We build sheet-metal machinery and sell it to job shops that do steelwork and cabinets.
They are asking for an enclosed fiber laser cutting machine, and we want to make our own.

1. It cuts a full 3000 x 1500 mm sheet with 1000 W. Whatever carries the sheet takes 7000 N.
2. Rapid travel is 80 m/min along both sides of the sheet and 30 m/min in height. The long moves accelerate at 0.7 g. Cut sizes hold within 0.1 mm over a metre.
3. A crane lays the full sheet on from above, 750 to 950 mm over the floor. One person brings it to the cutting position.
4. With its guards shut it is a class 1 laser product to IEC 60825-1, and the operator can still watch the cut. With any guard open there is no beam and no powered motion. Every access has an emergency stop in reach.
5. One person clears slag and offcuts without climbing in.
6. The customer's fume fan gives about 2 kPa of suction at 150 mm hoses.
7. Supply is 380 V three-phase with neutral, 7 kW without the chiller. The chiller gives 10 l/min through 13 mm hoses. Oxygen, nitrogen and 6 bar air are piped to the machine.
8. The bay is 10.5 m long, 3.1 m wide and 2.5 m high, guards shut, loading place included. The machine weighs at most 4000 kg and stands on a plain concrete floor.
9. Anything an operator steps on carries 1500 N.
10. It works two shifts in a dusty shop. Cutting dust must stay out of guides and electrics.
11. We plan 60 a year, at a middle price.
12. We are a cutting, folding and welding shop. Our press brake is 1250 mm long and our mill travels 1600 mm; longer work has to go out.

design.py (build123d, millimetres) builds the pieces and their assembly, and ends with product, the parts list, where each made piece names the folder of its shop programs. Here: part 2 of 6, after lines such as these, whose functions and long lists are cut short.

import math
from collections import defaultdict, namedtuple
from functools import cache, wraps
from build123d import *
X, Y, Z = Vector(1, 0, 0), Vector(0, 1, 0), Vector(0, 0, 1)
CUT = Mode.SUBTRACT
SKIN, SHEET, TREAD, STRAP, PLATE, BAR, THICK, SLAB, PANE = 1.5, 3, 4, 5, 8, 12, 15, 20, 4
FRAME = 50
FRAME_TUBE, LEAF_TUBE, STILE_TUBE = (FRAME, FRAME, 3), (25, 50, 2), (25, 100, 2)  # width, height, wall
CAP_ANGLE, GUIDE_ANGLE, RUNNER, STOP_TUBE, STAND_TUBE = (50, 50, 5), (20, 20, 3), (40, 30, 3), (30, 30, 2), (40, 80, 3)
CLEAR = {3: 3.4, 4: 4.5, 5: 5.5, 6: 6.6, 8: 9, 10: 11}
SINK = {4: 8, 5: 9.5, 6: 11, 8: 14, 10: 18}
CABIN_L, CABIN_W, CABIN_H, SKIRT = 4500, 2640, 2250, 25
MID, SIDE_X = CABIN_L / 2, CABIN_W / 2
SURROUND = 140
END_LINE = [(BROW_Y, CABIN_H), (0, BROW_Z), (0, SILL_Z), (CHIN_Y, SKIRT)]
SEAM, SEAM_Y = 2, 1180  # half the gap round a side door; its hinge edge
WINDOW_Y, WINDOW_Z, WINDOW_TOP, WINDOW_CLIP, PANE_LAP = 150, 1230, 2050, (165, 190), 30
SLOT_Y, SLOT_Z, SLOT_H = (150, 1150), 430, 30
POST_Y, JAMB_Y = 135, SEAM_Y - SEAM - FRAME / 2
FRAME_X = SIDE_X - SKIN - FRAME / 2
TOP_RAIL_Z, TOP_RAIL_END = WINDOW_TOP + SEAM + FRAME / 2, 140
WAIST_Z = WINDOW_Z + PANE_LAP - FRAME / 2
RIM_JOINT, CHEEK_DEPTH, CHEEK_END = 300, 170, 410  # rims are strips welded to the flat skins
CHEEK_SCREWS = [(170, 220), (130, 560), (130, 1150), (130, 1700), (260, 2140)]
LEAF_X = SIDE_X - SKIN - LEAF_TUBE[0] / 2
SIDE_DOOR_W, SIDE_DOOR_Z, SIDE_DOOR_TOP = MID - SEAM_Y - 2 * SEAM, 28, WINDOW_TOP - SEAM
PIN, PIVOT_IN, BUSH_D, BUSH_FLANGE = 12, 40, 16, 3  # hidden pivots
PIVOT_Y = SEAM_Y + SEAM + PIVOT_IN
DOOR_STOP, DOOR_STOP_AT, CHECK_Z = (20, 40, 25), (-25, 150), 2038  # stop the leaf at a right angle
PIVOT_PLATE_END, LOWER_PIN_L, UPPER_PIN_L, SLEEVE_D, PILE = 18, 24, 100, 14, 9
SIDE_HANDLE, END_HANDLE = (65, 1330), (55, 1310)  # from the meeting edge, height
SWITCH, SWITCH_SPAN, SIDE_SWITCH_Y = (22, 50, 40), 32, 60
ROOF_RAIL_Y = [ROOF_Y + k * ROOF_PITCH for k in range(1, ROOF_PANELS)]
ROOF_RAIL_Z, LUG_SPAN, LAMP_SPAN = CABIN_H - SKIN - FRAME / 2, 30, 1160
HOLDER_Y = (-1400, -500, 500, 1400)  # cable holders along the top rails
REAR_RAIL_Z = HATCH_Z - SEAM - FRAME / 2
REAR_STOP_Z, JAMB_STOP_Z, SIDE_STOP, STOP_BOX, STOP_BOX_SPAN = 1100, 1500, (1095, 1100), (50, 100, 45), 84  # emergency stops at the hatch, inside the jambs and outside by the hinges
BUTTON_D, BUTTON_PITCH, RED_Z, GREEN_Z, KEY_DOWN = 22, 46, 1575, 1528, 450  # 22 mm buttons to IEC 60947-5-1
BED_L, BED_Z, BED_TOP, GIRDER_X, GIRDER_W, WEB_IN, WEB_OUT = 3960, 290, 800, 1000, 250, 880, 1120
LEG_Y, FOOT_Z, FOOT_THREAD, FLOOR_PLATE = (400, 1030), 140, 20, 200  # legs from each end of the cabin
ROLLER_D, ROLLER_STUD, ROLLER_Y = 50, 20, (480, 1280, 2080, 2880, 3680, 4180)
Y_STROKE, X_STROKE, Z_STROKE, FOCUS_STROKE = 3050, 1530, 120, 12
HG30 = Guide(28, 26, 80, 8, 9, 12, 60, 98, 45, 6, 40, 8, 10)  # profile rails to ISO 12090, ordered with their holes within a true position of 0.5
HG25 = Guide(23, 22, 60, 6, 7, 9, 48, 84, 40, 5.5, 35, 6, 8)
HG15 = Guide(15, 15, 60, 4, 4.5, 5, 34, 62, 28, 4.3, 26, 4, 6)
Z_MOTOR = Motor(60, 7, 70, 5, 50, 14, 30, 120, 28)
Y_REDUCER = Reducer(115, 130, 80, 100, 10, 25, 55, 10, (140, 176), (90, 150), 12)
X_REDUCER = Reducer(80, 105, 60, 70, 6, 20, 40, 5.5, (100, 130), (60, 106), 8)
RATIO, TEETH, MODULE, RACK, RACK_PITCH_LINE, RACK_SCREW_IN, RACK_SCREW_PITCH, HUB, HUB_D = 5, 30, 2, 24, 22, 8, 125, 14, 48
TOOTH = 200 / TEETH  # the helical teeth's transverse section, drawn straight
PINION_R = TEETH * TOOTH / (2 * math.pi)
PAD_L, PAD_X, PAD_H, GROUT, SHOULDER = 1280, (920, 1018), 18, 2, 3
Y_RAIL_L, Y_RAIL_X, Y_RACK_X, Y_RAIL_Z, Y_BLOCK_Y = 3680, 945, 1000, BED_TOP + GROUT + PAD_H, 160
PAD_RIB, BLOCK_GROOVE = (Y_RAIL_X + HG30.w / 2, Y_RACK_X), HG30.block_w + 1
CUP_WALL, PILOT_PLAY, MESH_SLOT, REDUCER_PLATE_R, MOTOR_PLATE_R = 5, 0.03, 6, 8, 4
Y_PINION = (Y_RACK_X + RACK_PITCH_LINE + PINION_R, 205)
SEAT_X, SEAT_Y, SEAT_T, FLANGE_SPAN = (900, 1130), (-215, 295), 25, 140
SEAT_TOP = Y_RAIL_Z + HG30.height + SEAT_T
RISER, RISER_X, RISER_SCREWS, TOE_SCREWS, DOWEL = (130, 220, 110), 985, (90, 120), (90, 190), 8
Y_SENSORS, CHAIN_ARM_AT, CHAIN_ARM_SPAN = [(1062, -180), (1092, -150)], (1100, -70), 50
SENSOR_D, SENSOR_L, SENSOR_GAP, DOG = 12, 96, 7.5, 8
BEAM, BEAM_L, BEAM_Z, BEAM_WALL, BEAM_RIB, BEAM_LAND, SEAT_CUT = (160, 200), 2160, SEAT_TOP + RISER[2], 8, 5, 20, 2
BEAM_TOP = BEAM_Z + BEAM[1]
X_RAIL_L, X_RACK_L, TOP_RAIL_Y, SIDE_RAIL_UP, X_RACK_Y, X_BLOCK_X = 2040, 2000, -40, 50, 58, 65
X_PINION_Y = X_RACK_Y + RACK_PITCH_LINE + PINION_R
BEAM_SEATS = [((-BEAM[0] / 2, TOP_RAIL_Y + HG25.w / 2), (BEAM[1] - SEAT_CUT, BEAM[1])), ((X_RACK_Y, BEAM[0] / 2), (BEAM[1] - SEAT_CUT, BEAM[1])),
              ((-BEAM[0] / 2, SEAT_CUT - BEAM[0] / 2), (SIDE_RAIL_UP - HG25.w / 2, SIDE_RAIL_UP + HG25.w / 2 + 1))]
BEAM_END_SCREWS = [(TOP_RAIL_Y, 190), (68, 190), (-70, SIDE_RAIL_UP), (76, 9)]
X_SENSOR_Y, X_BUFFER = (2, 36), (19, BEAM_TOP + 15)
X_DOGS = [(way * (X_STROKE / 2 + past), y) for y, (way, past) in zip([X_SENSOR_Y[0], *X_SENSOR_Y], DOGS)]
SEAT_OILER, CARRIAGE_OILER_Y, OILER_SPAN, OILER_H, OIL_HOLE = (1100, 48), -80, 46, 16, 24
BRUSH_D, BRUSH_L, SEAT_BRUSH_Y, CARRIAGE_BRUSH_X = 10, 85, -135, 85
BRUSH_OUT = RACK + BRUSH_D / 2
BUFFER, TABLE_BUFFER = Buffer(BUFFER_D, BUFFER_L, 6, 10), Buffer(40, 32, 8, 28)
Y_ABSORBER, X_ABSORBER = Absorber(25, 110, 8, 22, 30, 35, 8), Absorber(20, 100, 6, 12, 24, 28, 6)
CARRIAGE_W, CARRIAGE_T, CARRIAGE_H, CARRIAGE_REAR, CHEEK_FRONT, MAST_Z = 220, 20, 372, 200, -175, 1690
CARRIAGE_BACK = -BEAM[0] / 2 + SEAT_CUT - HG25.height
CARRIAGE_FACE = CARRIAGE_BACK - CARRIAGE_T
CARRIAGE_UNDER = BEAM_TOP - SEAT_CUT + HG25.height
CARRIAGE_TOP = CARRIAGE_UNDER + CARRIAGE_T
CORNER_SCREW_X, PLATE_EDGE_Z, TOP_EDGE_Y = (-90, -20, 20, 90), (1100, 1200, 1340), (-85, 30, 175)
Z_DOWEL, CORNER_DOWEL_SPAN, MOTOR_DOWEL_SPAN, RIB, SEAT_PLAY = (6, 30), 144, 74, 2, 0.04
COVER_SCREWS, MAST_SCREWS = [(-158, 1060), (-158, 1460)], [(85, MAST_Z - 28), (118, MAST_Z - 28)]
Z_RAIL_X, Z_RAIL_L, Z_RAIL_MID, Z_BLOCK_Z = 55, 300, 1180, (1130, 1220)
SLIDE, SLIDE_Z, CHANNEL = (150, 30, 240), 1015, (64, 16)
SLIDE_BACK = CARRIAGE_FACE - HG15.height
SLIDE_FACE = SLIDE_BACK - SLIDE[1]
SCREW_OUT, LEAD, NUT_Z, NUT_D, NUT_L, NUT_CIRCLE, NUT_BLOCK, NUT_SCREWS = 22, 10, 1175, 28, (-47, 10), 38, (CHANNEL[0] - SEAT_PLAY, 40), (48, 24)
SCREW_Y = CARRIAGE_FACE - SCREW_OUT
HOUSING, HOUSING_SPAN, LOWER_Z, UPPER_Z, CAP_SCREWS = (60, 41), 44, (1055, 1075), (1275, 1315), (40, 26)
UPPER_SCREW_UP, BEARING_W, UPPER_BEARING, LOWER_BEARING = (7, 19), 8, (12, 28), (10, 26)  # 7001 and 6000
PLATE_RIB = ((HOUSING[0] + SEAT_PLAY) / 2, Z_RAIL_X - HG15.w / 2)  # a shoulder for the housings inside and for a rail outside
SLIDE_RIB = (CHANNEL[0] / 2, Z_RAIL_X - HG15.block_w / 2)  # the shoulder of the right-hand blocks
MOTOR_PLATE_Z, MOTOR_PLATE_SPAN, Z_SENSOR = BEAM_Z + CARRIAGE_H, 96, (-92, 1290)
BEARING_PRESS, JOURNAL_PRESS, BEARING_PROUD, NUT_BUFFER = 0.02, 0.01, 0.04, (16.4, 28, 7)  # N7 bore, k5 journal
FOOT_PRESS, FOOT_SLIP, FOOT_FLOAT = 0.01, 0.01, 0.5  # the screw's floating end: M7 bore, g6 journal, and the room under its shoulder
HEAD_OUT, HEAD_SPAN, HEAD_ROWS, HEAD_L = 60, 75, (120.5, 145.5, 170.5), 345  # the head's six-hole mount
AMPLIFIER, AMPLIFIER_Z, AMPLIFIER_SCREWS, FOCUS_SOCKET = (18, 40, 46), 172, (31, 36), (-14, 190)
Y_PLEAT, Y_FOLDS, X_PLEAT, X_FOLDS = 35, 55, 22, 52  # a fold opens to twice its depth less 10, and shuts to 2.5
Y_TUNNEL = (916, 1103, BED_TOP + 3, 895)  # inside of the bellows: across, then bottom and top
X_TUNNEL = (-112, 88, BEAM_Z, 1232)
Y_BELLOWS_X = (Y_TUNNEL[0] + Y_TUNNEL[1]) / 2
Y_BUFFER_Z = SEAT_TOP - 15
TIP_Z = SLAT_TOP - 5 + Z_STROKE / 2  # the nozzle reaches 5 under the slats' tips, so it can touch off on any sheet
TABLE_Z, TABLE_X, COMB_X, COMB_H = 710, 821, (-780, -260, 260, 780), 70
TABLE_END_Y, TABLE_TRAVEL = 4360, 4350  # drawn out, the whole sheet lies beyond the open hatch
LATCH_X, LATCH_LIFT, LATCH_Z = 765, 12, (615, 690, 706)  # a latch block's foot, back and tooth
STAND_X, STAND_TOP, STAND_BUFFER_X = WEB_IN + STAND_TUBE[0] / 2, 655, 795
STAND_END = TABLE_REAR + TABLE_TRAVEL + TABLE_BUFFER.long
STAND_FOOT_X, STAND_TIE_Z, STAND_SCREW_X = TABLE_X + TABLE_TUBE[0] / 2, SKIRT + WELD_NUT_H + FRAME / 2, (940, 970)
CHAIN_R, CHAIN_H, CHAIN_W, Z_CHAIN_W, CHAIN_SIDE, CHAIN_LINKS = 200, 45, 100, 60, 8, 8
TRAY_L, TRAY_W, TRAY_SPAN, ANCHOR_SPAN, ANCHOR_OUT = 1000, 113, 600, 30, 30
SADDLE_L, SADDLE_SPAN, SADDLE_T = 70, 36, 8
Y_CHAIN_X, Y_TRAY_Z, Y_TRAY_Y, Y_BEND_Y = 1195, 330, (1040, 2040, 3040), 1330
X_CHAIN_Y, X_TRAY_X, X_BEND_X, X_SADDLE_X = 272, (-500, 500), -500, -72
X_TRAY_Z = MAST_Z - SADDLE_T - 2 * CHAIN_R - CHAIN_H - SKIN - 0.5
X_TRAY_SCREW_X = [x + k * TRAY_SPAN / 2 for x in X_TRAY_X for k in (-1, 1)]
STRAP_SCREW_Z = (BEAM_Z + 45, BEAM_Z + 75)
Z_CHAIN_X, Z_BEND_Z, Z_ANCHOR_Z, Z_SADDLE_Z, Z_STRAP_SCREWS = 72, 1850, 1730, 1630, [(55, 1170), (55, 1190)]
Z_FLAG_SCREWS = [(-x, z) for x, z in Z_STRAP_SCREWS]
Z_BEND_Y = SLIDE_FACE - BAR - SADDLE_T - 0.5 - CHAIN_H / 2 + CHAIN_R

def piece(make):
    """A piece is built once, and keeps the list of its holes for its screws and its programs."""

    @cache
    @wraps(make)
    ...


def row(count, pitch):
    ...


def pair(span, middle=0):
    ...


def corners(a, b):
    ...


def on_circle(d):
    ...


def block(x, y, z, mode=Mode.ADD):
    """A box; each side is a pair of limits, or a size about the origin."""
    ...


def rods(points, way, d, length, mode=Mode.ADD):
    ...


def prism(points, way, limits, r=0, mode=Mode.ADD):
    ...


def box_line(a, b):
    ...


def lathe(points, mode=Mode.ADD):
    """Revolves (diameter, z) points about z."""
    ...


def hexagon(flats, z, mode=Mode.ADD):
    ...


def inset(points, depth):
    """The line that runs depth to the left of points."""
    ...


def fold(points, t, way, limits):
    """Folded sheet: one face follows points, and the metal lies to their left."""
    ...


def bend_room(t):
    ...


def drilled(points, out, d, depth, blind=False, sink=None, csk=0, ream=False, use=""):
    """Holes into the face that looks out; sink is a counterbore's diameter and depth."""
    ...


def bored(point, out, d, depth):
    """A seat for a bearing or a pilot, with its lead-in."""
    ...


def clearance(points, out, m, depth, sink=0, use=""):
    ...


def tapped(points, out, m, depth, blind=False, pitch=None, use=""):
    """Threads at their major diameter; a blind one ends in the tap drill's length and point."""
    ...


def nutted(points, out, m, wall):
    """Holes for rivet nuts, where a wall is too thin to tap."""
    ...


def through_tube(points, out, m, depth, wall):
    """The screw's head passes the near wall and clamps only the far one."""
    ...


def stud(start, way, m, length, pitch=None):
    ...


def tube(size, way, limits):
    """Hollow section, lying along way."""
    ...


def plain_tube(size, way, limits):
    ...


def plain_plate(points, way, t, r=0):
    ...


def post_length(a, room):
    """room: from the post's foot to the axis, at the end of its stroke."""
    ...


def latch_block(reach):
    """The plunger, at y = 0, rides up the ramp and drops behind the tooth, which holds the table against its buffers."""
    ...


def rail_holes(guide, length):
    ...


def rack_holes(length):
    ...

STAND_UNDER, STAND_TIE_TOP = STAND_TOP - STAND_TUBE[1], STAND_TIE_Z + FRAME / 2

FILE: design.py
@piece
def make_stand_leg():
    return plain_tube(FRAME_TUBE, Z, (0, STAND_UNDER - STAND_TIE_TOP))


@piece
def make_stand_tie():
    """Its feet stand under the rollers' tread, so that the load doesn't spread the legs."""
    with BuildPart() as p:
        tube(FRAME_TUBE, X, 2 * STAND_X + FRAME)
        clearance([(x, 0, -FRAME / 2) for x in pair(2 * STAND_FOOT_X)], -Z, 10, FRAME_TUBE[2])
    return p.part


@piece
def make_roller_lug():
    with BuildPart() as p:
        prism([(-45, 0), (45, 0), (18, 54), (-18, 54)], X, (0, SLAB), r=5)
        tapped([(0, 0, TABLE_Z - ROLLER_D / 2 - STAND_TOP)], -X, ROLLER_STUD, SLAB, pitch=1.5)
    return p.part


@piece
def make_stand_flange():
    inner, outer, top = WEB_IN, STAND_SCREW_X[1] + 15, REAR_RAIL_Z + 22
    with BuildPart() as p:
        prism([(inner, STAND_UNDER), (inner + STAND_TUBE[0], STAND_UNDER), (outer, REAR_RAIL_Z - 22), (outer, top), (inner, top)], Y, STRAP, r=4)
        clearance([(x, STRAP / 2, REAR_RAIL_Z) for x in STAND_SCREW_X], Y, 6, STRAP)
    return p.part


@piece
def make_table_stop():
    """Closes a rail's end, and reaches in behind the table."""
    inner, outer, z = LATCH_X - 15, WEB_IN + STAND_TUBE[0], TABLE_Z + FRAME / 2
    with BuildPart() as p:
        prism([(WEB_IN, STAND_UNDER), (outer, STAND_UNDER), (outer, STAND_TOP), (STAND_BUFFER_X + 20, z + 20), (inner, z + 20), (inner, LATCH_Z[0] - 10)], Y, THICK, r=4)
        tapped([(STAND_BUFFER_X, -THICK / 2, z)], -Y, TABLE_BUFFER.m, THICK)
    return p.part


@piece
def make_stand_latch_block():
    return latch_block(STAND_END - TABLE_END_Y - TABLE_TRAVEL)


# ================================================================ Guides, racks and drives (bought)
def rail_section(g, play=0.0):
    half = [(g.w / 2, 0), (g.w / 2, 0.3 * g.h), (0.36 * g.w, 0.42 * g.h), (0.36 * g.w, 0.6 * g.h), (g.w / 2, 0.74 * g.h), (g.w / 2, 0.88 * g.h), (0.42 * g.w, g.h)]
    return inset(half + [(-y, z) for y, z in half[::-1]], -play)


@piece
def make_rail(g, length):
    with BuildPart() as p:
        prism(rail_section(g), X, length)
        drilled([(x, 0, g.h) for x in rail_holes(g, length)], Z, g.hole, g.h, sink=(SINK[g.screw], g.sink), use="screw")
    return p.part


@piece
def make_guide_block(g):
    with BuildPart() as p:
        block(0.7 * g.block_l, g.block_w, (g.gap, g.height))
        prism(box_line(g.block_w - 1, (g.gap, g.height - 1)), X, g.block_l, r=2)  # end caps with wipers
        prism(rail_section(g, 0.04), X, g.block_l, mode=CUT)
        tapped([(x, y, g.height) for x, y in corners(g.span, g.span)], Z, g.block_screw, g.thread + 1)
    return p.part


def block_screws(g, u, v):
    return [(u + a, v + b) for a, b in corners(g.span, g.span)]


@piece
def make_rack(length, lengths):
    """Lengths butted end to end; the teeth face +y."""
    lean, count = math.tan(math.radians(20)), round(length * lengths / TOOTH)
    tip, root = RACK_PITCH_LINE + MODULE, RACK_PITCH_LINE - 1.25 * MODULE
    top, foot = TOOTH / 4 - 0.1 - MODULE * lean, TOOTH / 4 - 0.1 + 1.25 * MODULE * lean
    teeth = [point for x in row(count, -TOOTH) for point in ((x + foot, root), (x + top, tip), (x - top, tip), (x - foot, root))]
    half = length * lengths / 2
    with BuildPart() as p:
        prism([(-half, 0), (half, 0), (half, root), *teeth, (-half, root)], Z, (0, RACK))
        clearance([(a + b, RACK_SCREW_IN, RACK) for a in row(lengths, length) for b in rack_holes(length)], Z, 6, RACK, sink=7)
    return p.part


KEY = {20: (6, 2.5), 25: (8, 3)}  # DIN 6885: width, height over the shaft
SET_SCREW, PIVOT_SET_SCREW = (8, 8), (4, PIVOT_PLATE_END - PIN // 2)


@piece
def make_pinion(bore):
    """One tooth points along -y; the keyway lies along +y, under the set screw."""
    base = PINION_R * math.cos(math.radians(20))
    involute = lambda r: math.tan(math.acos(base / r)) - math.acos(base / r)
    half = lambda r: math.pi / (2 * TEETH) + involute(PINION_R) - involute(max(r, base))
    radii = (PINION_R - 1.25 * MODULE, base, PINION_R - 0.9, PINION_R, PINION_R + 1, PINION_R + MODULE)
    flanks = [(r, -half(r)) for r in radii] + [(r, half(r)) for r in radii[::-1]]
    turns = [2 * math.pi * k / TEETH - math.pi / 2 for k in range(TEETH)]
    with BuildPart() as p:
        prism([(r * math.cos(turn + a), r * math.sin(turn + a)) for turn in turns for r, a in flanks], Z, (0, RACK))
        rods([(0, 0, RACK)], Z, HUB_D, HUB)
        rods([(0, 0, 0)], Z, bore, RACK + HUB, CUT)
        block(KEY[bore][0], (0, bore / 2 + KEY[bore][1] + 0.2), (0, RACK + HUB), CUT)
        tapped([(0, HUB_D / 2, RACK + HUB / 2)], Y, SET_SCREW[0], (HUB_D - bore) / 2)
    return p.part


@piece
def make_motor(m):
    """Stator housing with encoder cap and two plugs; the shaft leaves along -z."""
    notch = m.circle / math.sqrt(8) - m.screw
    with BuildPart() as p:
        prism(box_line(m.flange, m.flange), Z, (0, m.body), r=m.screw)
        for a, b in corners(2, 2):
            prism(box_line((a * notch, a * m.flange), (b * notch, b * m.flange)), Z, (m.lip, m.body), r=m.screw, mode=CUT)
        lathe([(0, -3), (m.pilot, -3), (m.pilot, 0), (0.85 * m.flange, m.body), (0.85 * m.flange, m.body + m.cap - 4), (0.75 * m.flange, m.body + m.cap), (0, m.body + m.cap)])
        rods([(0, 0, m.body - 25)], X, 22, m.flange / 2 + 20)
        rods([(0, 0, m.body + m.cap / 2)], X, 16, m.flange / 2 + 20)
        lathe([(0, -3), (m.shaft + 0.1, -3), (m.shaft + 0.1, 20), (m.flange / 2 + 1, 20), (m.flange / 2 + 1, m.body - 40), (m.shaft + 0.1, m.body - 40), (m.shaft + 0.1, m.body), (0, m.body)], CUT)
        clearance([(x, y, m.lip) for x, y in on_circle(m.circle)], Z, m.screw, m.lip)
    return p.part


def motor_plugs(m):
    return Vector(m.flange / 2 + 20, 0, m.body - 25), Vector(m.flange / 2 + 20, 0, m.body + m.cap / 2)


@piece
def make_rotor(m):
    with BuildPart() as p:
        rods([(0, 0, -m.stub)], Z, m.shaft, m.stub + m.body - 1)
        rods([(0, 0, 20.1)], Z, m.flange / 2, m.body - 60.2)
    return p.part


@piece
def make_reducer(r, m):
    """Ring gear housing and motor adapter; the output leaves along -z."""
    inner = r.length - m.stub
    with BuildPart() as p:
        lathe([(0, -4), (r.pilot, -4), (r.pilot, 0), (r.d, 0), (r.d, r.length - 30), (0, r.length - 30)])
        prism(box_line(m.flange, m.flange), Z, (r.length - 30, r.length), r=m.screw)
        lathe([(0, -4), (r.shaft + 10.1, -4), (r.shaft + 10.1, 25), (0.7 * r.d + 1, 25), (0.7 * r.d + 1, inner), (m.shaft + 12, inner), (m.shaft + 12, r.length - 4), (m.pilot, r.length - 4), (m.pilot, r.length), (0, r.length)], CUT)
        tapped([(x, y, 0) for x, y in on_circle(r.circle)], -Z, r.screw, 18)
        tapped([(x, y, r.length) for x, y in on_circle(m.circle)], Z, m.screw, 18)
    return p.part


@piece
def make_reducer_output(r, m):
    """Planet carrier and keyed shaft; the pinion goes up to its collar."""
    inner = r.length - m.stub - 0.1
    with BuildPart() as p:
        lathe([(0, -r.reach), (r.shaft - 1, -r.reach), (r.shaft, 0.5 - r.reach), (r.shaft, -r.collar), (r.shaft + 10, -r.collar), (r.shaft + 10, 25.1), (0.7 * r.d, 25.1), (0.7 * r.d, inner), (0, inner)])
        block(KEY[r.shaft][0], (0, r.shaft / 2 + KEY[r.shaft][1]), (3 - r.reach, -r.collar - 2))
    return p.part


def reducer_face(r, rack_z):
    return rack_z + 0.5 + RACK + HUB + r.collar


def cup_d(r):
    return r.d + 1 + 2 * CUP_WALL


def cup_hole(r):
    return cup_d(r) + MESH_SLOT + 2


def reducer_plate(r, face):
    """Its cup takes the reducer down to face, close over the rack. It slides along x in its slots to set the pinion's play."""
    with BuildPart() as p:
        prism(box_line(*r.plate), Z, (0, THICK), r=REDUCER_PLATE_R)
        rods([(0, 0, 0)], -Z, cup_d(r), r.floor - face)
        drilled([(0, 0, THICK)], Z, r.d + 1, THICK - face, use="pocket")
        bored((0, 0, face), Z, r.pilot + PILOT_PLAY, r.floor)
        clearance([(x, y, face - r.floor) for x, y in on_circle(r.circle)], -Z, r.screw, r.floor)
        with BuildSketch():
            with Locations(corners(*r.slots)):
                SlotCenterToCenter(MESH_SLOT, CLEAR[8])
        extrude(amount=THICK, mode=CUT)
    return p.part


@piece
def make_y_reducer_plate():
    return reducer_plate(Y_REDUCER, reducer_face(Y_REDUCER, Y_RAIL_Z) - SEAT_TOP)


@piece
def make_x_reducer_plate():
    return reducer_plate(X_REDUCER, reducer_face(X_REDUCER, BEAM_TOP - SEAT_CUT) - CARRIAGE_TOP)


def pleats(tunnel, rear_leg, length, pleat, folds):
    """A folding cover along y: an upturned U whose folds stand pleat deep."""
    a, b, bottom, top = tunnel
    count = 2 * folds
    with BuildPart() as p:
        for grow, mode in ((0.8, Mode.ADD), (0, CUT)):
            outs = [grow + (pleat - 0.8) * (k % 2) for k in range(count + 1)]
            outs = [pleat * bool(grow), *outs, pleat * bool(grow)]
            ys = [0, *(2 + (length - 4) * k / count for k in range(count + 1)), length]
            outs[1:1], ys[1:1] = [outs[0]], [1]  # flat end frames
            outs[-1:-1], ys[-1:-1] = [outs[0]], [length - 1]
            rings = [Wire.make_polygon([(u, y, v) for u, v in box_line((a - o, b + o), (0, top - bottom + o))]) for y, o in zip(ys, outs)]
            add(Solid.make_loft(rings, ruled=True), mode=mode)
        if rear_leg:
            block((b - 1, b + 2 * pleat), (0, length), (0, rear_leg - bottom), CUT)
    return p.part


Y_BELLOWS_L = (BED_L - (SEAT_Y[1] - SEAT_Y[0])) / 2 - SHEET
CHEEK_X = CARRIAGE_W / 2 + STRAP
X_BELLOWS_L = BEAM_L / 2 - CHEEK_X
X_REAR_LEG = BEAM_TOP - 25
Y_POST_L, X_POST_L = post_length(Y_ABSORBER, Y_BELLOWS_L - Y_STROKE / 2), post_length(X_ABSORBER, X_BELLOWS_L - X_STROKE / 2)


@piece
def make_y_bellows():
    return pleats((*pair(Y_TUNNEL[1] - Y_TUNNEL[0]), *Y_TUNNEL[2:]), 0, Y_BELLOWS_L, Y_PLEAT, Y_FOLDS)


@piece
def make_x_bellows():
    return pleats(X_TUNNEL, X_REAR_LEG, X_BELLOWS_L, X_PLEAT, X_FOLDS)


@piece
def make_chain(width, fixed, moving, inside):
    """The bend lies about the origin, the runs go along +x; the fixed run is the lower one and ends in its anchor."""
    step = 2 * CHAIN_R * math.sin(math.pi / (2 * CHAIN_LINKS))
    lower, upper = ([k * (run - CHAIN_H / 2) / round(run / step) for k in range(1, round(run / step) + 1)] for run in (fixed, moving))
    bend = [(-CHAIN_R * math.sin(k * math.pi / CHAIN_LINKS), -CHAIN_R * math.cos(k * math.pi / CHAIN_LINKS)) for k in range(CHAIN_LINKS + 1)]
    pins = [(x, -CHAIN_R) for x in lower[::-1]] + bend + [(x, CHAIN_R) for x in upper]
    band, inner = CHAIN_H / 2 - 4, width / 2 - CHAIN_SIDE
    with BuildPart() as p:
        for side in (1, -1):
            prism(inset(pins, band) + inset(pins, -band)[::-1], Y, (side * inner, side * (width / 2 - 2)))
            rods([(x, side * inner, z) for x, z in pins], Y * side, CHAIN_H, CHAIN_SIDE)
            rods([(x, side * width / 2, z) for x, z in pins], -Y * side, 14, 3, CUT)
        bars = [Plane(((a[0] + b[0]) / 2, 0, (a[1] + b[1]) / 2), (b[0] - a[0], 0, b[1] - a[1]), (a[1] - b[1], 0, b[0] - a[0])).location for a, b in zip(pins, pins[1:])]
        with Locations([bar * Pos(0, 0, z) for bar in bars for z in (band - 1.5, 1.5 - band)]):
            Box(20, 2 * inner, 3)
        face, out = (-CHAIN_R + CHAIN_H / 2, -Z) if inside else (-CHAIN_R - CHAIN_H / 2, Z)
        block((fixed - CHAIN_H, fixed + ANCHOR_OUT + 12), width, (face, face + out.Z * SHEET))
        clearance([(fixed + ANCHOR_OUT, y, face + out.Z * SHEET) for y in pair(ANCHOR_SPAN)], out, 5, SHEET)
    return p.part


@piece
def make_chain_saddle(width):
    """The chain's moving end: clasps the last link. Its face is on z = 0."""
    deep = SADDLE_T + 0.5 + CHAIN_H - 8
    with BuildPart() as p:
        block(SADDLE_L, width + 7, (-deep, 0))
        block(SADDLE_L, width + 1, (-deep, -SADDLE_T), CUT)
        tapped([(x, 0, 0) for x in pair(SADDLE_SPAN)], Z, 6, SADDLE_T)
    return p.part


@piece
def make_chain_tray():
    half = TRAY_W / 2
    with BuildPart() as p:
        fold([(-half, 30), (-half, 0), (half, 0), (half, 30)], SKIN, X, TRAY_L - 1)
        for x, use in zip(pair(TRAY_SPAN), ("first", "second")):
            clearance([(x, y, SKIN) for y in pair(ANCHOR_SPAN)], Z, 5, SKIN, use=use)
    return p.part


# ================================================================ Gantry
SEAT_UNDER = -SEAT_T - SHOULDER


def seat_foot(hand):
    """Origin: on its top, over the rail and under the beam's middle."""
    place = lambda x, y, z=0: (hand * (x - Y_RAIL_X), y, z)
    deep = -SEAT_UNDER
    with BuildPart() as p:
        block(tuple(hand * (x - Y_RAIL_X) for x in SEAT_X), SEAT_Y, (SEAT_UNDER, 0))
        block(BLOCK_GROOVE, SEAT_Y, (SEAT_UNDER, -SEAT_T), CUT)  # groove for the blocks
        drilled([place(*Y_PINION)], Z, cup_hole(Y_REDUCER), deep, use="pocket")
        clearance([(x, y, 0) for middle in pair(2 * Y_BLOCK_Y) for x, y in block_screws(HG30, 0, middle)], Z, 8, deep, sink=9, use="block")
        for x in pair(RISER_SCREWS[0], RISER_X):
            under = -SEAT_T if abs(x - Y_RAIL_X) < HG30.block_w / 2 else SEAT_UNDER
            clearance([place(x, y, under) for y in pair(RISER_SCREWS[1])], -Z, 10, -under, sink=-under - 14, use="riser")
        tapped([place(Y_PINION[0] + a, Y_PINION[1] + b) for a, b in corners(*Y_REDUCER.slots)], Z, 8, deep)
        tapped([place(*s) for s in (*Y_SENSORS, (Y_RACK_X + BRUSH_OUT, SEAT_BRUSH_Y))], Z, SENSOR_D, deep, pitch=1)
        tapped([place(SEAT_OILER[0], y) for y in pair(OILER_SPAN, SEAT_OILER[1])], Z, 5, 12, blind=True)
        if hand > 0:
            tapped([place(CHAIN_ARM_AT[0], y) for y in pair(CHAIN_ARM_SPAN, CHAIN_ARM_AT[1])], Z, 6, 14, blind=True)
        for y, out in zip(SEAT_Y, (-Y, Y)):
            tapped([place(x, y, Y_BUFFER_Z - SEAT_TOP) for x in pair(FLANGE_SPAN, Y_BELLOWS_X)], out, 6, 11, blind=True)
    return p.part


@piece
def make_right_seat_foot():
    return seat_foot(1)


@piece
def make_left_seat_foot():
    return seat_foot(-1)


RISER_WINDOW_Y = pair(96)
RISER_WINDOW, RISER_WINDOW_R = (80, 50), 10


@piece
def make_seat_riser():
    w, l, h = RISER
    with BuildPart() as p:
        block(w, l, (0, h))
        for y in RISER_WINDOW_Y:
            prism(box_line(pair(RISER_WINDOW[0], y), pair(RISER_WINDOW[1], h / 2)), X, w, r=RISER_WINDOW_R, mode=CUT)
        tapped([(x, y, 0) for x, y in corners(*RISER_SCREWS)], -Z, 10, 20, blind=True)
        tapped([(x, y, h) for x, y in corners(*TOE_SCREWS)], Z, 10, 20, blind=True)
        drilled([(0, TOE_SCREWS[1] / 2, h)], Z, DOWEL, 18, blind=True, ream=True)
    return p.part


@piece
def make_bellows_flange():
    a, b = pair(Y_TUNNEL[1] - Y_TUNNEL[0])
    low, gate, top = (z - Y_BUFFER_Z for z in (Y_TUNNEL[2], Y_RAIL_Z + HG30.h + 5, Y_TUNNEL[3] + Y_PLEAT))
    with BuildPart() as p:
        prism([(a - Y_PLEAT, low), (a, low), (a, gate), (b, gate), (b, low), (b + Y_PLEAT, low), (b + Y_PLEAT, top), (a - Y_PLEAT, top)], Y, (0, SHEET), r=2)
        clearance([(x, SHEET, 0) for x in pair(FLANGE_SPAN)], Y, 6, SHEET)
    return p.part


TOE, LEDGE = 14, (160, 168)  # the ledge catches the rack's oil


def beam_section():
    """Outline and the four voids between the crossed ribs, thickened under rails and rack."""
    a, h, w, land, toe = BEAM[0] / 2, BEAM[1], BEAM_WALL, BEAM_LAND, RISER[1] / 2
    outline = [(-toe, 0), (toe, 0), (toe, TOE), (a, TOE), (a, LEDGE[0]), (toe, LEDGE[0]), (toe, LEDGE[1]), (a, LEDGE[1]), (a, h), (-a, h), (-a, TOE), (-toe, TOE)]
    room = Face(Wire.make_polygon([(w - a, w), (a - 2 * w, w), (a - w, 2 * w), (a - w, h - land - 4), (54, h - land - 4), (44, h - w), (-12, h - w), (-24, h - land), (w - a, h - land),
                                   (w - a, SIDE_RAIL_UP + 28), (land - a, SIDE_RAIL_UP + 16), (land - a, SIDE_RAIL_UP - 16), (w - a, SIDE_RAIL_UP - 28)]))
    ribs = [Face(Wire.make_polygon(inset(line, BEAM_RIB / 2) + inset(line, -BEAM_RIB / 2)[::-1])) for line in ([(-a, 0), (a, h)], [(a, 0), (-a, h)])]
    return outline, [[(e.X, e.Y) for e in (edge @ 0 for edge in void.outer_wire().order_edges())] for void in room.cut(*ribs).faces()]


@piece
def make_beam():
    (a, h), (outline, voids) = (BEAM[0] / 2, BEAM[1]), beam_section()
    seat = h - SEAT_CUT
    with BuildPart() as p:
        prism(outline, X, BEAM_L)
        for void in voids:
            prism(void, X, BEAM_L, mode=CUT)
        for y, z in BEAM_SEATS:
            block(BEAM_L, y, z, CUT)
        tapped([(x, TOP_RAIL_Y, seat) for x in rail_holes(HG25, X_RAIL_L)], Z, 6, BEAM_LAND - SEAT_CUT)
        tapped([(x, SEAT_CUT - a, SIDE_RAIL_UP) for x in rail_holes(HG25, X_RAIL_L)], -Y, 6, BEAM_LAND - SEAT_CUT)
        tapped([(x, X_RACK_Y + RACK_SCREW_IN, seat) for x in rack_holes(X_RACK_L)], Z, 6, 15, blind=True)
        tapped([(x, y, h) for x, y in X_DOGS], Z, DOG, BEAM_WALL)
        tapped([(x, a, z - BEAM_Z) for x in X_TRAY_SCREW_X for z in STRAP_SCREW_Z], Y, 6, BEAM_WALL)
        for side in (1, -1):
            clearance([(side * RISER_X + x, y, TOE) for x, y in corners(*TOE_SCREWS)], Z, 10, TOE)
            drilled([(side * RISER_X, TOE_SCREWS[1] / 2, TOE)], Z, DOWEL, TOE, ream=True, use="dowel")
            tapped([(side * BEAM_L / 2, y, z) for y, z in BEAM_END_SCREWS], X * side, 6, 14, blind=True)
    return p.part


BEAM_CABLE_WAY, CABLE_WAY_D = (SEAT_OILER[1], 100), 40


@piece
def make_beam_end_plate():
    with BuildPart() as p:
        prism(box_line((X_TUNNEL[0] - X_PLEAT, X_TUNNEL[1] + X_PLEAT), (0, X_TUNNEL[3] + X_PLEAT - BEAM_Z)), X, STRAP, r=3)
        rods([(-STRAP / 2, *BEAM_CABLE_WAY)], X, CABLE_WAY_D, STRAP, CUT)
        clearance([(STRAP / 2, y, z) for y, z in BEAM_END_SCREWS], X, 6, STRAP)
        clearance([(STRAP / 2, X_BUFFER[0], X_BUFFER[1] - BEAM_Z)], X, X_ABSORBER.screw, STRAP, use="post")
    return p.part


@piece
def make_round_grommet():
    d = CABLE_WAY_D
    with BuildPart() as p:
        lathe([(d - 6, -STRAP), (d, -STRAP), (d, 0), (d + 8, 0), (d + 8, 2), (d - 6, 2)])
    return p.part


OILER_MAINS, OILER_PITCH = row(3, 12), 8


@piece
def make_oiler(outlets):
    """The main line's three ports are on top, and spare ones are plugged; the metered outlets face +y."""
    with BuildPart() as p:
        block(OILER_SPAN + 10, OILER_H, (0, OILER_H))
        rods([(x, 0, OILER_H) for x in OILER_MAINS], Z, 7, 6)
        rods([(x, OILER_H / 2, OILER_H / 2) for x in row(outlets, OILER_PITCH)], Y, 7, 6)
        clearance([(x, 0, OILER_H) for x in pair(OILER_SPAN)], Z, 5, OILER_H)
    return p.part


@piece
def make_oil_brush():
    """Its bristles reach into the rack's teeth; they are drawn only to the tips."""
    with BuildPart() as p:
        rods([(0, 0, 0)], Z, BRUSH_D, RACK + 2)
        stud((0, 0, RACK + 2), Z, SENSOR_D, BRUSH_L - RACK - 8, 1)
        hexagon(8, (BRUSH_L - 6, BRUSH_L))
    return p.part


Y_SADDLE_Z = Y_TRAY_Z + SKIN + CHAIN_H + 2 * CHAIN_R + 0.5 + SADDLE_T


@piece
def make_chain_arm():
    """Origin: on the seat foot, at its outer edge."""
    drop, out = Y_SADDLE_Z - SEAT_TOP, Y_CHAIN_X - SEAT_X[1]
    with BuildPart() as p:
        fold([(-45, 0), (6, 0), (6, drop), (out + 25, drop)], SHEET, Y, 80)
        clearance([(CHAIN_ARM_AT[0] - SEAT_X[1], y, SHEET) for y in pair(CHAIN_ARM_SPAN)], Z, 6, SHEET, use="seat")
        clearance([(out, y, drop + SHEET) for y in pair(SADDLE_SPAN)], Z, 6, SHEET, use="saddle")
    return p.part


@piece
def make_tray_strap():
    """Origin: the beam's lower rear corner."""
    top, reach = X_TRAY_Z - BEAM_Z, X_CHAIN_Y - BEAM[0] / 2
    with BuildPart() as p:
        fold([(reach + TRAY_W / 2, top), (top - 105, top), (0, 105), (0, 30)], STRAP, X, 50)
        clearance([(0, STRAP, z - BEAM_Z) for z in STRAP_SCREW_Z], Y, 6, STRAP)
        tapped([(0, y, top) for y in pair(ANCHOR_SPAN, reach)], Z, 5, STRAP)
    return p.part


# ================================================================ Carriage and Z unit
CORNER_Z = CARRIAGE_UNDER + CARRIAGE_T / 2
UPPER_SCREW_Z = [UPPER_Z[0] + up for up in UPPER_SCREW_UP]

@piece
def make_carriage_plate():
    """Origin: the middle of its front face's lower edge."""
    front = lambda x, z: (x, 0, z - BEAM_Z)
    with BuildPart() as p:
        block(CARRIAGE_W, (0, CARRIAGE_T), (0, CARRIAGE_H))
        for side in (1, -1):
            block(tuple(side * x for x in PLATE_RIB), (-RIB, 0), (0, CARRIAGE_H))
        clearance([(x, -RIB, z) for middle in pair(2 * X_BLOCK_X) for x, z in block_screws(HG25, middle, SIDE_RAIL_UP)], -Y, 6, CARRIAGE_T + RIB, sink=7 + RIB, use="block")
        drilled([front(x, CORNER_Z) for x in pair(CORNER_DOWEL_SPAN)], -Y, Z_DOWEL[0], CARRIAGE_T, ream=True, use="dowel")
        drilled([(x, CARRIAGE_T / 2, CARRIAGE_H) for x in pair(MOTOR_DOWEL_SPAN)], Z, Z_DOWEL[0], Z_DOWEL[1] - THICK + 2, blind=True, ream=True)
        clearance([front(x, CORNER_Z) for x in CORNER_SCREW_X], -Y, 8, CARRIAGE_T, sink=9, use="corner")
        tapped([front(x, Z_RAIL_MID + z) for x in pair(2 * Z_RAIL_X) for z in rail_holes(HG15, Z_RAIL_L)], -Y, 4, 12, blind=True)
        tapped([front(x, z) for x in pair(HOUSING_SPAN) for z in (sum(LOWER_Z) / 2, *UPPER_SCREW_Z)], -Y, 5, 12, blind=True)
        tapped([front(*Z_SENSOR)], -Y, SENSOR_D, CARRIAGE_T, pitch=1)
        tapped([(x, CARRIAGE_T / 2, CARRIAGE_H) for x in pair(MOTOR_PLATE_SPAN)], Z, 6, 16, blind=True)
        for side in (1, -1):
            tapped([(side * CARRIAGE_W / 2, CARRIAGE_T / 2, z - BEAM_Z) for z in PLATE_EDGE_Z], X * side, 5, 13, blind=True)
    return p.part


@piece
def make_carriage_top():
    """Origin: on its underside, over the beam's middle."""
    t = CARRIAGE_T
    with BuildPart() as p:
        block(CARRIAGE_W, (CARRIAGE_BACK, CARRIAGE_REAR), (0, t))
        drilled([(0, X_PINION_Y, t)], Z, cup_hole(X_REDUCER), t, use="pocket")
        clearance([(x, y, t) for middle in pair(2 * X_BLOCK_X) for x, y in block_screws(HG25, middle, TOP_RAIL_Y)], Z, 6, t, sink=7)
        tapped([(b, X_PINION_Y + a, t) for a, b in corners(*X_REDUCER.slots)], Z, 8, t)
        tapped([(0, y, t) for y in X_SENSOR_Y] + [(CARRIAGE_BRUSH_X, X_RACK_Y + BRUSH_OUT, t)], Z, SENSOR_D, t, pitch=1)
        drilled([(0, TOP_RAIL_Y, t)], Z, OIL_HOLE, t, use="pocket")
        tapped([(x, CARRIAGE_OILER_Y, t) for x in pair(OILER_SPAN)], Z, 5, 12, blind=True)
        tapped([(x, CARRIAGE_BACK, t / 2) for x in CORNER_SCREW_X], -Y, 8, 17, blind=True)
        drilled([(x, CARRIAGE_BACK, t / 2) for x in pair(CORNER_DOWEL_SPAN)], -Y, Z_DOWEL[0], Z_DOWEL[1] - t + 2, blind=True, ream=True)
        for side in (1, -1):
            tapped([(side * CARRIAGE_W / 2, y, t / 2) for y in TOP_EDGE_Y], X * side, 5, 13, blind=True)
    return p.part


def carriage_cheek(hand):
    """Gusset, chain mast and the face that the bellows is fixed to; its tongue meets the shock absorbers."""
    front, rear, _, top = X_TUNNEL
    tongue, low = pair(66, X_BUFFER[0]), X_REAR_LEG
    outline = [(CHEEK_FRONT, BEAM_Z), (front, BEAM_Z), (front, top), (tongue[0], top), (tongue[0], BEAM_TOP + 9), (tongue[1], BEAM_TOP + 9), (tongue[1], top), (rear, top), (rear, low),
               (rear + X_PLEAT, low), (CARRIAGE_REAR, CARRIAGE_UNDER), (CARRIAGE_REAR, MAST_Z - 8), (70, MAST_Z - 8), (-60, 1500), (CHEEK_FRONT, 1500)]
    face = lambda y, z: (hand * STRAP, y, z - BEAM_Z)
    with BuildPart() as p:
        prism([(y, z - BEAM_Z) for y, z in outline], X, (0, hand * STRAP), r=3)
        prism([(y, z - BEAM_Z) for y, z in ((-90, 1300), (165, 1300), (165, 1620), (90, 1620), (-40, 1450), (-90, 1450))], X, (0, hand * STRAP), r=15, mode=CUT)
        screws = [face(CARRIAGE_FACE + CARRIAGE_T / 2, z) for z in PLATE_EDGE_Z] + [face(y, CORNER_Z) for y in TOP_EDGE_Y]
        drilled(screws, X * hand, CLEAR[5], STRAP, csk=11.2, use="screw")
        nutted([face(*s) for s in COVER_SCREWS + MAST_SCREWS], X * hand, 6, STRAP)
    return p.part


@piece
def make_right_carriage_cheek():
    return carriage_cheek(1)


@piece
def make_left_carriage_cheek():
    return carriage_cheek(-1)


Z_ANCHOR_Y = Z_BEND_Y + CHAIN_R - CHAIN_H / 2


@piece
def make_chain_deck():
    """Bridges the cheeks; its wing carries the X chain's end and its tab the Z chain's. Origin: on its underside."""
    half, room, wing = CHEEK_X + SHEET, bend_room(SHEET), pair(SADDLE_L, X_SADDLE_X)
    with BuildPart() as p:
        fold([(half, -40), (half, SHEET), (-half, SHEET), (-half, -40)], SHEET, Y, (70, Z_ANCHOR_Y - room))
        block(wing, (100, X_CHAIN_Y + 25), (0, SHEET))
        fold([(100, 0), (Z_ANCHOR_Y, 0), (Z_ANCHOR_Y, Z_ANCHOR_Z + 60 - MAST_Z)], SHEET, X, pair(Z_CHAIN_W, Z_CHAIN_X))
        clearance([(x, X_CHAIN_Y, SHEET) for x in pair(SADDLE_SPAN, X_SADDLE_X)], Z, 6, SHEET, use="saddle")
        nutted([(x, Z_ANCHOR_Y, Z_ANCHOR_Z - MAST_Z) for x in pair(ANCHOR_SPAN, Z_CHAIN_X)], Y, 5, SHEET)
        for side in (1, -1):
            clearance([(side * half, y, z - MAST_Z) for y, z in MAST_SCREWS], X * side, 6, SHEET, use="cheek")
    return p.part


def housing(height):
    """Origin: on the screw's axis, at its underside."""
    block(HOUSING[0], (SCREW_OUT - HOUSING[1], SCREW_OUT), (0, height))


@piece
def make_upper_housing():
    high = UPPER_Z[1] - UPPER_Z[0]
    with BuildPart() as p:
        housing(high)
        drilled([(0, 0, high)], Z, 24, high)
        bored((0, 0, high), Z, UPPER_BEARING[1] - BEARING_PRESS, 2 * BEARING_W - BEARING_PROUD)  # the cap squeezes the outer rings
        tapped([(x, y, high) for x, y in corners(*CAP_SCREWS)], Z, 4, 10, blind=True)
        clearance([(x, SCREW_OUT - HOUSING[1], z) for x in pair(HOUSING_SPAN) for z in UPPER_SCREW_UP], -Y, 5, HOUSING[1], sink=6)
    return p.part


@piece
def make_lower_housing():
    high = LOWER_Z[1] - LOWER_Z[0]
    with BuildPart() as p:
        housing(high)
        drilled([(0, 0, high)], Z, 20, high)
        bored((0, 0, high), Z, LOWER_BEARING[1] - FOOT_PRESS, BEARING_W)
        clearance([(x, SCREW_OUT - HOUSING[1], high / 2) for x in pair(HOUSING_SPAN)], -Y, 5, HOUSING[1], sink=6)
    return p.part


@piece
def make_bearing_cap():
    with BuildPart() as p:
        prism(box_line(CAP_SCREWS[0] + 12, CAP_SCREWS[1] + 12), Z, (0, SHEET), r=4)
        rods([(0, 0, 0)], Z, 24, SHEET, CUT)
        clearance([(x, y, SHEET) for x, y in corners(*CAP_SCREWS)], Z, 4, SHEET)
    return p.part


COUPLING = (30, 35)
COUPLING_Z = MOTOR_PLATE_Z + THICK - Z_MOTOR.stub - 1  # its middle


@piece
def make_ball_screw():
    """16 x 10, its groove left plain. Origin: the upper face of the foot bearing, in which it slides as it warms."""
    shoulder, end = UPPER_Z[1] - 2 * BEARING_W - LOWER_Z[1], COUPLING_Z - 1 - LOWER_Z[1]
    low, high = LOWER_BEARING[0] - FOOT_SLIP, UPPER_BEARING[0] + JOURNAL_PRESS
    with BuildPart() as p:
        lathe([(0, -11), (9, -11), (low, -10.5), (low, FOOT_FLOAT), (14, FOOT_FLOAT), (16, FOOT_FLOAT + 1), (16, shoulder), (high, shoulder), (high, shoulder + 15), (10, shoulder + 15), (10, end), (0, end)])
        stud((0, 0, shoulder + 15), Z, 12, 14, 1)
    return p.part


@piece
def make_screw_lock_nut():
    """Its nose bears on the inner ring only."""
    with BuildPart() as p:
        rods([(0, 0, 0)], Z, 16.8, 1.5)
        hexagon(19, (1.5, 12))
        tapped([(0, 0, 12)], Z, 12, 12, pitch=1)
    return p.part


NUT_SCREW_AT = corners(NUT_CIRCLE * math.cos(math.pi / 8), NUT_CIRCLE * math.sin(math.pi / 8))  # DIN 69051 form B


@piece
def make_ball_nut():
    low, flange = NUT_L
    with BuildPart() as p:
        rods([(0, 0, 0)], Z, 48, flange)
        block(48, 40, (0, flange), Mode.INTERSECT)
        rods([(0, 0, 0)], -Z, NUT_D, -low)
        rods([(0, 0, low)], Z, 16.1, flange - low, CUT)
        clearance([(x, y, flange) for x, y in NUT_SCREW_AT], Z, 5, flange)
    return p.part


CHANNEL_FLOOR = SLIDE_BACK - CHANNEL[1]


@piece
def make_nut_block():
    w, h = NUT_BLOCK
    with BuildPart() as p:
        block(w, (CHANNEL_FLOOR - SCREW_Y, SCREW_OUT - 3), h)
        bored((0, 0, h / 2), Z, NUT_D + PILOT_PLAY, h)
        tapped([(x, y, h / 2) for x, y in NUT_SCREW_AT], Z, 5, 12, blind=True)
        tapped([(x, CHANNEL_FLOOR - SCREW_Y, z) for x, z in corners(*NUT_SCREWS)], -Y, 5, 11, blind=True)
    return p.part


@piece
def make_coupling():
    d, l = COUPLING
    with BuildPart() as p:
        lathe([(10, -l / 2), (d, -l / 2), (d, -6), (d - 4, -6), (d - 4, 6), (d, 6), (d, l / 2), (Z_MOTOR.shaft, l / 2), (Z_MOTOR.shaft, 0), (10, 0)])
        for z in (-l / 2, 6):  # the slits that its own screws draw shut
            block((0, d), 1, (z, z + l / 2 - 6), CUT)
    return p.part


@piece
def make_motor_plate():
    """Origin: on the screw's axis, at its underside."""
    with BuildPart() as p:
        prism(box_line(130, (SLIDE_FACE + 2 - SCREW_Y, CARRIAGE_BACK - SCREW_Y)), Z, (0, THICK), r=MOTOR_PLATE_R)
        bored((0, 0, THICK), Z, Z_MOTOR.pilot + PILOT_PLAY, THICK)
        tapped([(x, y, THICK) for x, y in on_circle(Z_MOTOR.circle)], Z, Z_MOTOR.screw, THICK)
        clearance([(x, SCREW_OUT + CARRIAGE_T / 2, THICK) for x in pair(MOTOR_PLATE_SPAN)], Z, 6, THICK, sink=7)
        drilled([(x, SCREW_OUT + CARRIAGE_T / 2, THICK) for x in pair(MOTOR_DOWEL_SPAN)], Z, Z_DOWEL[0], THICK, ream=True, use="dowel")
    return p.part


@piece
def make_z_slide():
    """Origin: the middle of its front face's lower edge."""
    w, t, h = SLIDE
    front = lambda x, z: (x, 0, z - SLIDE_Z)
    with BuildPart() as p:
        block(w, (0, t), (0, h))
        block(CHANNEL[0], (t - CHANNEL[1], t), (0, h), CUT)  # fits the nut block
        block(SLIDE_RIB, (t, t + RIB), (0, h))
        clearance([front(x, z) for u in pair(2 * Z_RAIL_X) for v in Z_BLOCK_Z for x, z in block_screws(HG15, u, v)], -Y, 4, t, sink=10, use="block")
        clearance([front(x, NUT_Z + z) for x, z in corners(*NUT_SCREWS)], -Y, 5, t - CHANNEL[1], sink=6, use="nut")
        tapped([front(x, TIP_Z + z) for x in pair(HEAD_SPAN) for z in HEAD_ROWS], -Y, 5, 14, blind=True)
        tapped([front(*s) for s in Z_STRAP_SCREWS + Z_FLAG_SCREWS], -Y, 6, 16, blind=True)
    return p.part


@piece
def make_z_flag():
    """Its vane covers the sensor within the stroke, and leaves it 1 past either end. Origin: on the sensor's axis."""
    half, screws = Z_STROKE / 2 + 1, [(x - Z_SENSOR[0], z - Z_SENSOR[1]) for x, z in Z_FLAG_SCREWS]
    (x, low), (_, high) = screws
    with BuildPart() as p:
        prism([(-12, half), (-12, -half), (13, -half), (13, low - 12), (x + 12, low - 12), (x + 12, high + 15), (26, half)], Y, (-SHEET, 0), r=3)
        clearance([(u, -SHEET, v) for u, v in screws], -Y, 6, SHEET)
    return p.part


@piece
def make_z_chain_strap():
    (x, low), top = Z_STRAP_SCREWS[0], Z_SADDLE_Z + SADDLE_L / 2 - Z_STRAP_SCREWS[0][1]
    left, right = pair(44, Z_CHAIN_X - x)
    with BuildPart() as p:
        prism([(-16, -14), (16, -14), (right, 60), (right, top), (left, top), (-16, 200)], Y, (-BAR, 0), r=4)
        clearance([(0, -BAR, z - low) for _, z in Z_STRAP_SCREWS], -Y, 6, BAR, use="slide")
        clearance([(Z_CHAIN_X - x, 0, z - low) for z in pair(SADDLE_SPAN, Z_SADDLE_Z)], Y, 6, BAR, use="saddle")
    return p.part


@piece
def make_z_cover():
    half, back, front, bevel = CHEEK_X + SKIN, X_TUNNEL[0] - X_PLEAT - 8, SLIDE_FACE - 130, 25
    with BuildPart() as p:
        fold([(-half, back), (-half, front + bevel), (bevel - half, front), (half - bevel, front), (half, front + bevel), (half, back)], SKIN, Z, (-10, 560))
        prism([(-70, -10), (70, -10), (40, 70), (-40, 70)], Y, (front, front + SKIN), mode=CUT)  # view of the nozzle
        for side in (1, -1):
            clearance([(side * half, y, z - BEAM_Z) for y, z in COVER_SCREWS], X * side, 6, SKIN)
    return p.part


# ================================================================ Cutting head (bought); z runs up from the nozzle's tip
DRAWER_SLOT, LENS_Z = (86, 104), 124  # at mid travel the F125 lens focuses on the nozzle's tip


def octagon(w, cut):
    return [(x * a, y * b) for x, y in ((1, 1), (-1, 1), (-1, -1), (1, -1)) for a, b in ((w / 2, w / 2 - cut), (w / 2 - cut, w / 2))[::x * y]]


@piece
def make_head_body():
    with BuildPart() as p:
        lathe([(0, 22), (36, 22), (36, 28), (46, 28), (54, 50), (45, 50), (45, 317), (35, 317), (35, 330), (28, HEAD_L), (0, HEAD_L)])
        prism(octagon(64, 9), Z, (50, 202))
        prism(octagon(57, 6), Z, (202, 255))  # collimator
        prism([(-32, 114), (-39, 128), (-39, 182), (-32, 190)], X, 44)
        rods([(0, -39, 155)], -Y, 43, 2)  # focus unit
        rods([(0, -41, 155)], -Y, 26, 1)
        rods([(x, -20, z) for x in pair(54) for z in (119, 184)], -Y, 5.5, 11)  # the heads of its cover's screws
        rods([(32, *FOCUS_SOCKET)], X, 12, 12)
        with Locations((0, 0, 323.5)), PolarLocations(17.5, 24):  # grip of the fiber's lock
            Box(1.5, 1.5, 11, mode=CUT)
        tapped([(-32, y, AMPLIFIER_Z + z) for y, z in corners(*AMPLIFIER_SCREWS)], -X, 3, 9, blind=True)
        block(64, (20, HEAD_OUT), (114, 177))
        prism(box_line(90, (114, 177)), Y, (HEAD_OUT - 12, HEAD_OUT), r=5)
        block((32, 56), 22, (81, 104))  # gas inlet
        rods([(48, 0, 104)], Z, 14, 22)
        block((-46, -32), 22, (67, 79))  # height sensor socket
        rods([(-40, 0, 79)], Z, 8, 8)
        rods([(x, 21, 255) for x in pair(38)], Z, 12, 16)  # water
        lathe([(0, 22), (12, 22), (26, 80), (26, LENS_Z - 18), (36.1, LENS_Z - 18), (36.1, LENS_Z + 18), (26, LENS_Z + 18), (26, 290), (16, 290), (16, HEAD_L), (0, HEAD_L)], CUT)
        block(36, (-32, 20), DRAWER_SLOT, CUT)
        drilled([(x, HEAD_OUT - 12, z) for x in pair(HEAD_SPAN) for z in HEAD_ROWS], -Y, CLEAR[5], 12, sink=(9, 7), use="screw")
    return p.part


@piece
def make_height_amplifier():
    """Its coax socket is underneath, its signal socket on top."""
    deep, wide, high = AMPLIFIER
    with BuildPart() as p:
        prism(box_line(wide, high), X, (-deep, 0), r=3)
        for way in (Z, -Z):
            rods([Vector(-deep / 2) + way * high / 2], way, 9, 8)
        clearance([(-deep, y, z) for y, z in corners(*AMPLIFIER_SCREWS)], -X, 3, deep)
    return p.part


@piece
def make_lens_carrier():
    with BuildPart() as p:
        lathe([(26, -12), (36, -12), (36, 12), (26, 12), (26, 3), (0, 5), (0, -3), (26, -3)])
    return p.part


@piece
def make_window_drawer():
    with BuildPart() as p:
        block(36, (-32, 20), DRAWER_SLOT)
        block(58, (-36, -32), DRAWER_SLOT)
        rods([(x, -36, sum(DRAWER_SLOT) / 2) for x in pair(46)], -Y, 12, 10)
        for z, way in zip(DRAWER_SLOT, (Z, -Z)):  # leaves the 4 mm window
            rods([(0, 0, z)], way, 26, 7, CUT)
    return p.part


@piece
def make_ceramic_ring():
    with BuildPart() as p:
        lathe([(14, 10.5), (24, 10.5), (24, 17), (32, 17), (32, 22), (12, 22), (12, 15), (14, 15)])
    return p.part


@piece
def make_lock_ring():
    with BuildPart() as p:
        lathe([(25, 14), (39, 14), (42, 16), (42, 28), (36, 28), (36, 17), (25, 17)])
        with PolarLocations(22, 10):
            Cylinder(2.5, 60, mode=CUT)
    return p.part


@piece
def make_nozzle():
    with BuildPart() as p:
        lathe([(1.5, 0), (5, 0), (28, 8), (28, 10.5), (14, 10.5), (14, 15), (10, 15), (1.5, 2)])
    return p.part


@piece
def make_fiber_plug():
    """QBH."""
    with BuildPart() as p:
        lathe([(0, 295), (16, 295), (16, HEAD_L), (26, HEAD_L), (26, HEAD_L + 60), (12, HEAD_L + 110), (0, HEAD_L + 110)])
    return p.part


# ================================================================ Side walls; flat pieces lie about their middle plane
def window_line(lap, clipped):
    """An outer side window, the front one with a clipped corner; lap is how far inside the pane's edge."""
    far, top = SEAM_Y - SEAM, WINDOW_TOP - SEAM
    corner = [(WINDOW_Y + WINDOW_CLIP[0], top), (WINDOW_Y, top - WINDOW_CLIP[1])] if clipped else [(WINDOW_Y, top)]
    edge = [(far, top), *corner, (WINDOW_Y, WINDOW_Z), (far, WINDOW_Z)]
    return [(y - FRAME * (lap > 0) * (y == far), z) for y, z in inset(edge, lap)]


def side_panel(clipped):
    with BuildPart() as p:
        prism([(SEAM_Y - SEAM, CABIN_H), *END_LINE, (SEAM_Y - SEAM, SKIRT)], X, SKIN)
        fillet([p.edges().filter_by(Axis.X).sort_by_distance((0, *corner))[0] for corner in END_LINE], bend_room(SKIN))
        prism(window_line(PANE_LAP, clipped), X, SKIN, r=5, mode=CUT)
        prism(box_line(SLOT_Y, pair(SLOT_H, SLOT_Z)), X, SKIN, r=2, mode=CUT)
        drilled([(SKIN / 2, *SIDE_STOP)], X, BUTTON_D + 0.4, SKIN)
    return p.part


@piece
def make_front_side_panel():
    return side_panel(clipped=True)


@piece
def make_rear_side_panel():
    return side_panel(clipped=False)


@piece
def make_side_header():
    return plain_plate(box_line(2 * (MID - SEAM_Y + SEAM), (0, CABIN_H - WINDOW_TOP - SEAM)), X, SKIN)


@piece
def make_front_side_pane():
    return plain_plate(window_line(0, clipped=True), X, PANE, r=2)


@piece
def make_rear_side_pane():
    return plain_plate(window_line(0, clipped=False), X, PANE, r=2)


@piece
def make_end_rim():
    with BuildPart() as p:
        fold([(RIM_JOINT, CABIN_H), *END_LINE, (RIM_JOINT, SKIRT)], SKIN, X, SURROUND - SKIN)
    return p.part


@piece
def make_top_rim():
    return plain_plate(box_line(SURROUND - SKIN, CABIN_L - 2 * RIM_JOINT), Z, SKIN)


def cheek():
    line = [(CHEEK_END, CABIN_H), *END_LINE]
    prism(inset(line, SKIN) + inset(line, CHEEK_DEPTH)[::-1], X, SHEET, r=3)


@piece
def make_surround_cheek():
    with BuildPart() as p:
        cheek()
        nutted([(SHEET / 2, y, z) for y, z in CHEEK_SCREWS], X, 6, SHEET)
    return p.part


def post(bottom):
    tube(FRAME_TUBE, Z, (bottom, WINDOW_TOP + SEAM))
    nutted([(-FRAME / 2, 0, SLOT_Z)], -X, 6, FRAME_TUBE[2])


@piece
def make_corner_post():
    with BuildPart() as p:
        post(FOOT_Z)
    return p.part


@piece
def make_jamb_post():
    with BuildPart() as p:
        post(SKIRT)
        nutted([(-FRAME / 2, 0, z) for z in pair(STOP_BOX_SPAN, JAMB_STOP_Z)], -X, 5, FRAME_TUBE[2])
    return p.part


@piece
def make_stop_box():
    """Its back is on z = 0, its two glands face +y."""
    wide, long, high = STOP_BOX
    with BuildPart() as p:
        prism(box_line(wide, long), Z, (0, high), r=5)
        lathe([(0, high), (24, high), (24, high + 16), (40, high + 17), (40, high + 22), (32, high + 25), (0, high + 25)])
        rods([(x, long / 2, high / 2) for x in pair(24)], Y, 15, 14)
        clearance([(0, y, high) for y in pair(STOP_BOX_SPAN)], Z, 5, high, sink=high - 5)
    return p.part


BAY_Y, BAY_L = (POST_Y + JAMB_Y) / 2, JAMB_Y - POST_Y - FRAME


@piece
def make_bottom_rail():
    with BuildPart() as p:
        tube(FRAME_TUBE, Y, BAY_L)
        through_tube([(0, y - BAY_Y, FRAME / 2) for y in LEG_Y], Z, 10, FRAME, FRAME_TUBE[2])
    return p.part


@piece
def make_waist_rail():
    return plain_tube(FRAME_TUBE, Y, BAY_L)


SIDE_SWITCH_X = LEAF_X - LEAF_TUBE[0] / 2 - SWITCH[0] / 2


@piece
def make_top_rail():
    with BuildPart() as p:
        tube(FRAME_TUBE, Y, CABIN_L - 2 * TOP_RAIL_END)
        drilled([(LEAF_X - FRAME_X, y, FRAME / 2) for y in pair(2 * (MID - PIVOT_Y))], Z, PIN, FRAME, ream=True)
        nutted([(SIDE_SWITCH_X - FRAME_X, y, -FRAME / 2) for middle in pair(2 * SIDE_SWITCH_Y) for y in pair(SWITCH_SPAN, middle)], -Z, 5, FRAME_TUBE[2])
        nutted([(-FRAME / 2, y - MID, 0) for middle in ROOF_RAIL_Y for y in pair(LUG_SPAN, middle)], -X, 6, FRAME_TUBE[2])
        nutted([(-FRAME / 2, y, 0) for y in HOLDER_Y], -X, 5, FRAME_TUBE[2])
    return p.part


@piece
def make_cable_holder():
    """An open loop on a tab; x points off the rail."""
    with BuildPart() as p:
        block((0, 3), 16, (-10, 30))
        prism(box_line((0, 50), (19, 77)), Y, 16, r=6)
        prism(box_line((3, 47), (22, 74)), Y, 16, r=3, mode=CUT)
        block((32, 40), 16, (70, 77), CUT)
        clearance([(3, 0, 0)], X, 5, 3)
    return p.part


@piece
def make_pivot_plate():
    """Origin: on the door's axis."""
    with BuildPart() as p:
        prism(box_line((-38, 14), (JAMB_Y - FRAME / 2 - PIVOT_Y, PIVOT_PLATE_END)), Z, PLATE, r=4)
        drilled([(0, 0, PLATE / 2)], Z, PIN, PLATE, ream=True)
        tapped([(0, PIVOT_PLATE_END, 0)], Y, PIVOT_SET_SCREW[0], PIVOT_SET_SCREW[1] + 1)
    return p.part


@piece
def make_door_stop():
    return plain_plate(box_line(DOOR_STOP[1], (-DOOR_STOP[2], 0)), X, DOOR_STOP[0])


@piece
def make_door_check():
    """An arm on the leaf's back, which meets the stop under the top rail. Origin: on the door's axis."""
    back, face, tip = -LEAF_TUBE[0] / 2, DOOR_STOP_AT[0] - DOOR_STOP[0] / 2, -DOOR_STOP_AT[1] - 15
    return plain_plate([(back, 60), (-110, face), (tip, face), (tip, face - 22), (-60, -75), (-42, -38), (back, -38)], Z, PLATE, r=3)


@piece
def make_inlet_baffle():
    """A light trap behind the slot; the air passes its short lower flange."""
    span = JAMB_Y - POST_Y
    with BuildPart() as p:
        fold([(FRAME - 1, 45), (-SKIN, 45), (-SKIN, -45), (20, -45)], SKIN, Y, BAY_L - 4)
        block((-SKIN, 0), span + 30, 60)
        clearance([(-SKIN, y, 0) for y in pair(span)], -X, 6, SKIN)
    return p.part


# ================================================================ Doors; a leaf's u runs from its outer edge to its meeting edge
Leaf = namedtuple("Leaf", "w z top outer waist window handle")
SIDE_LEAF = Leaf(SIDE_DOOR_W, SIDE_DOOR_Z, SIDE_DOOR_TOP, LEAF_TUBE, WAIST_Z, (WINDOW_Z + PANE_LAP, SIDE_DOOR_TOP - LEAF_TUBE[1]), SIDE_HANDLE)
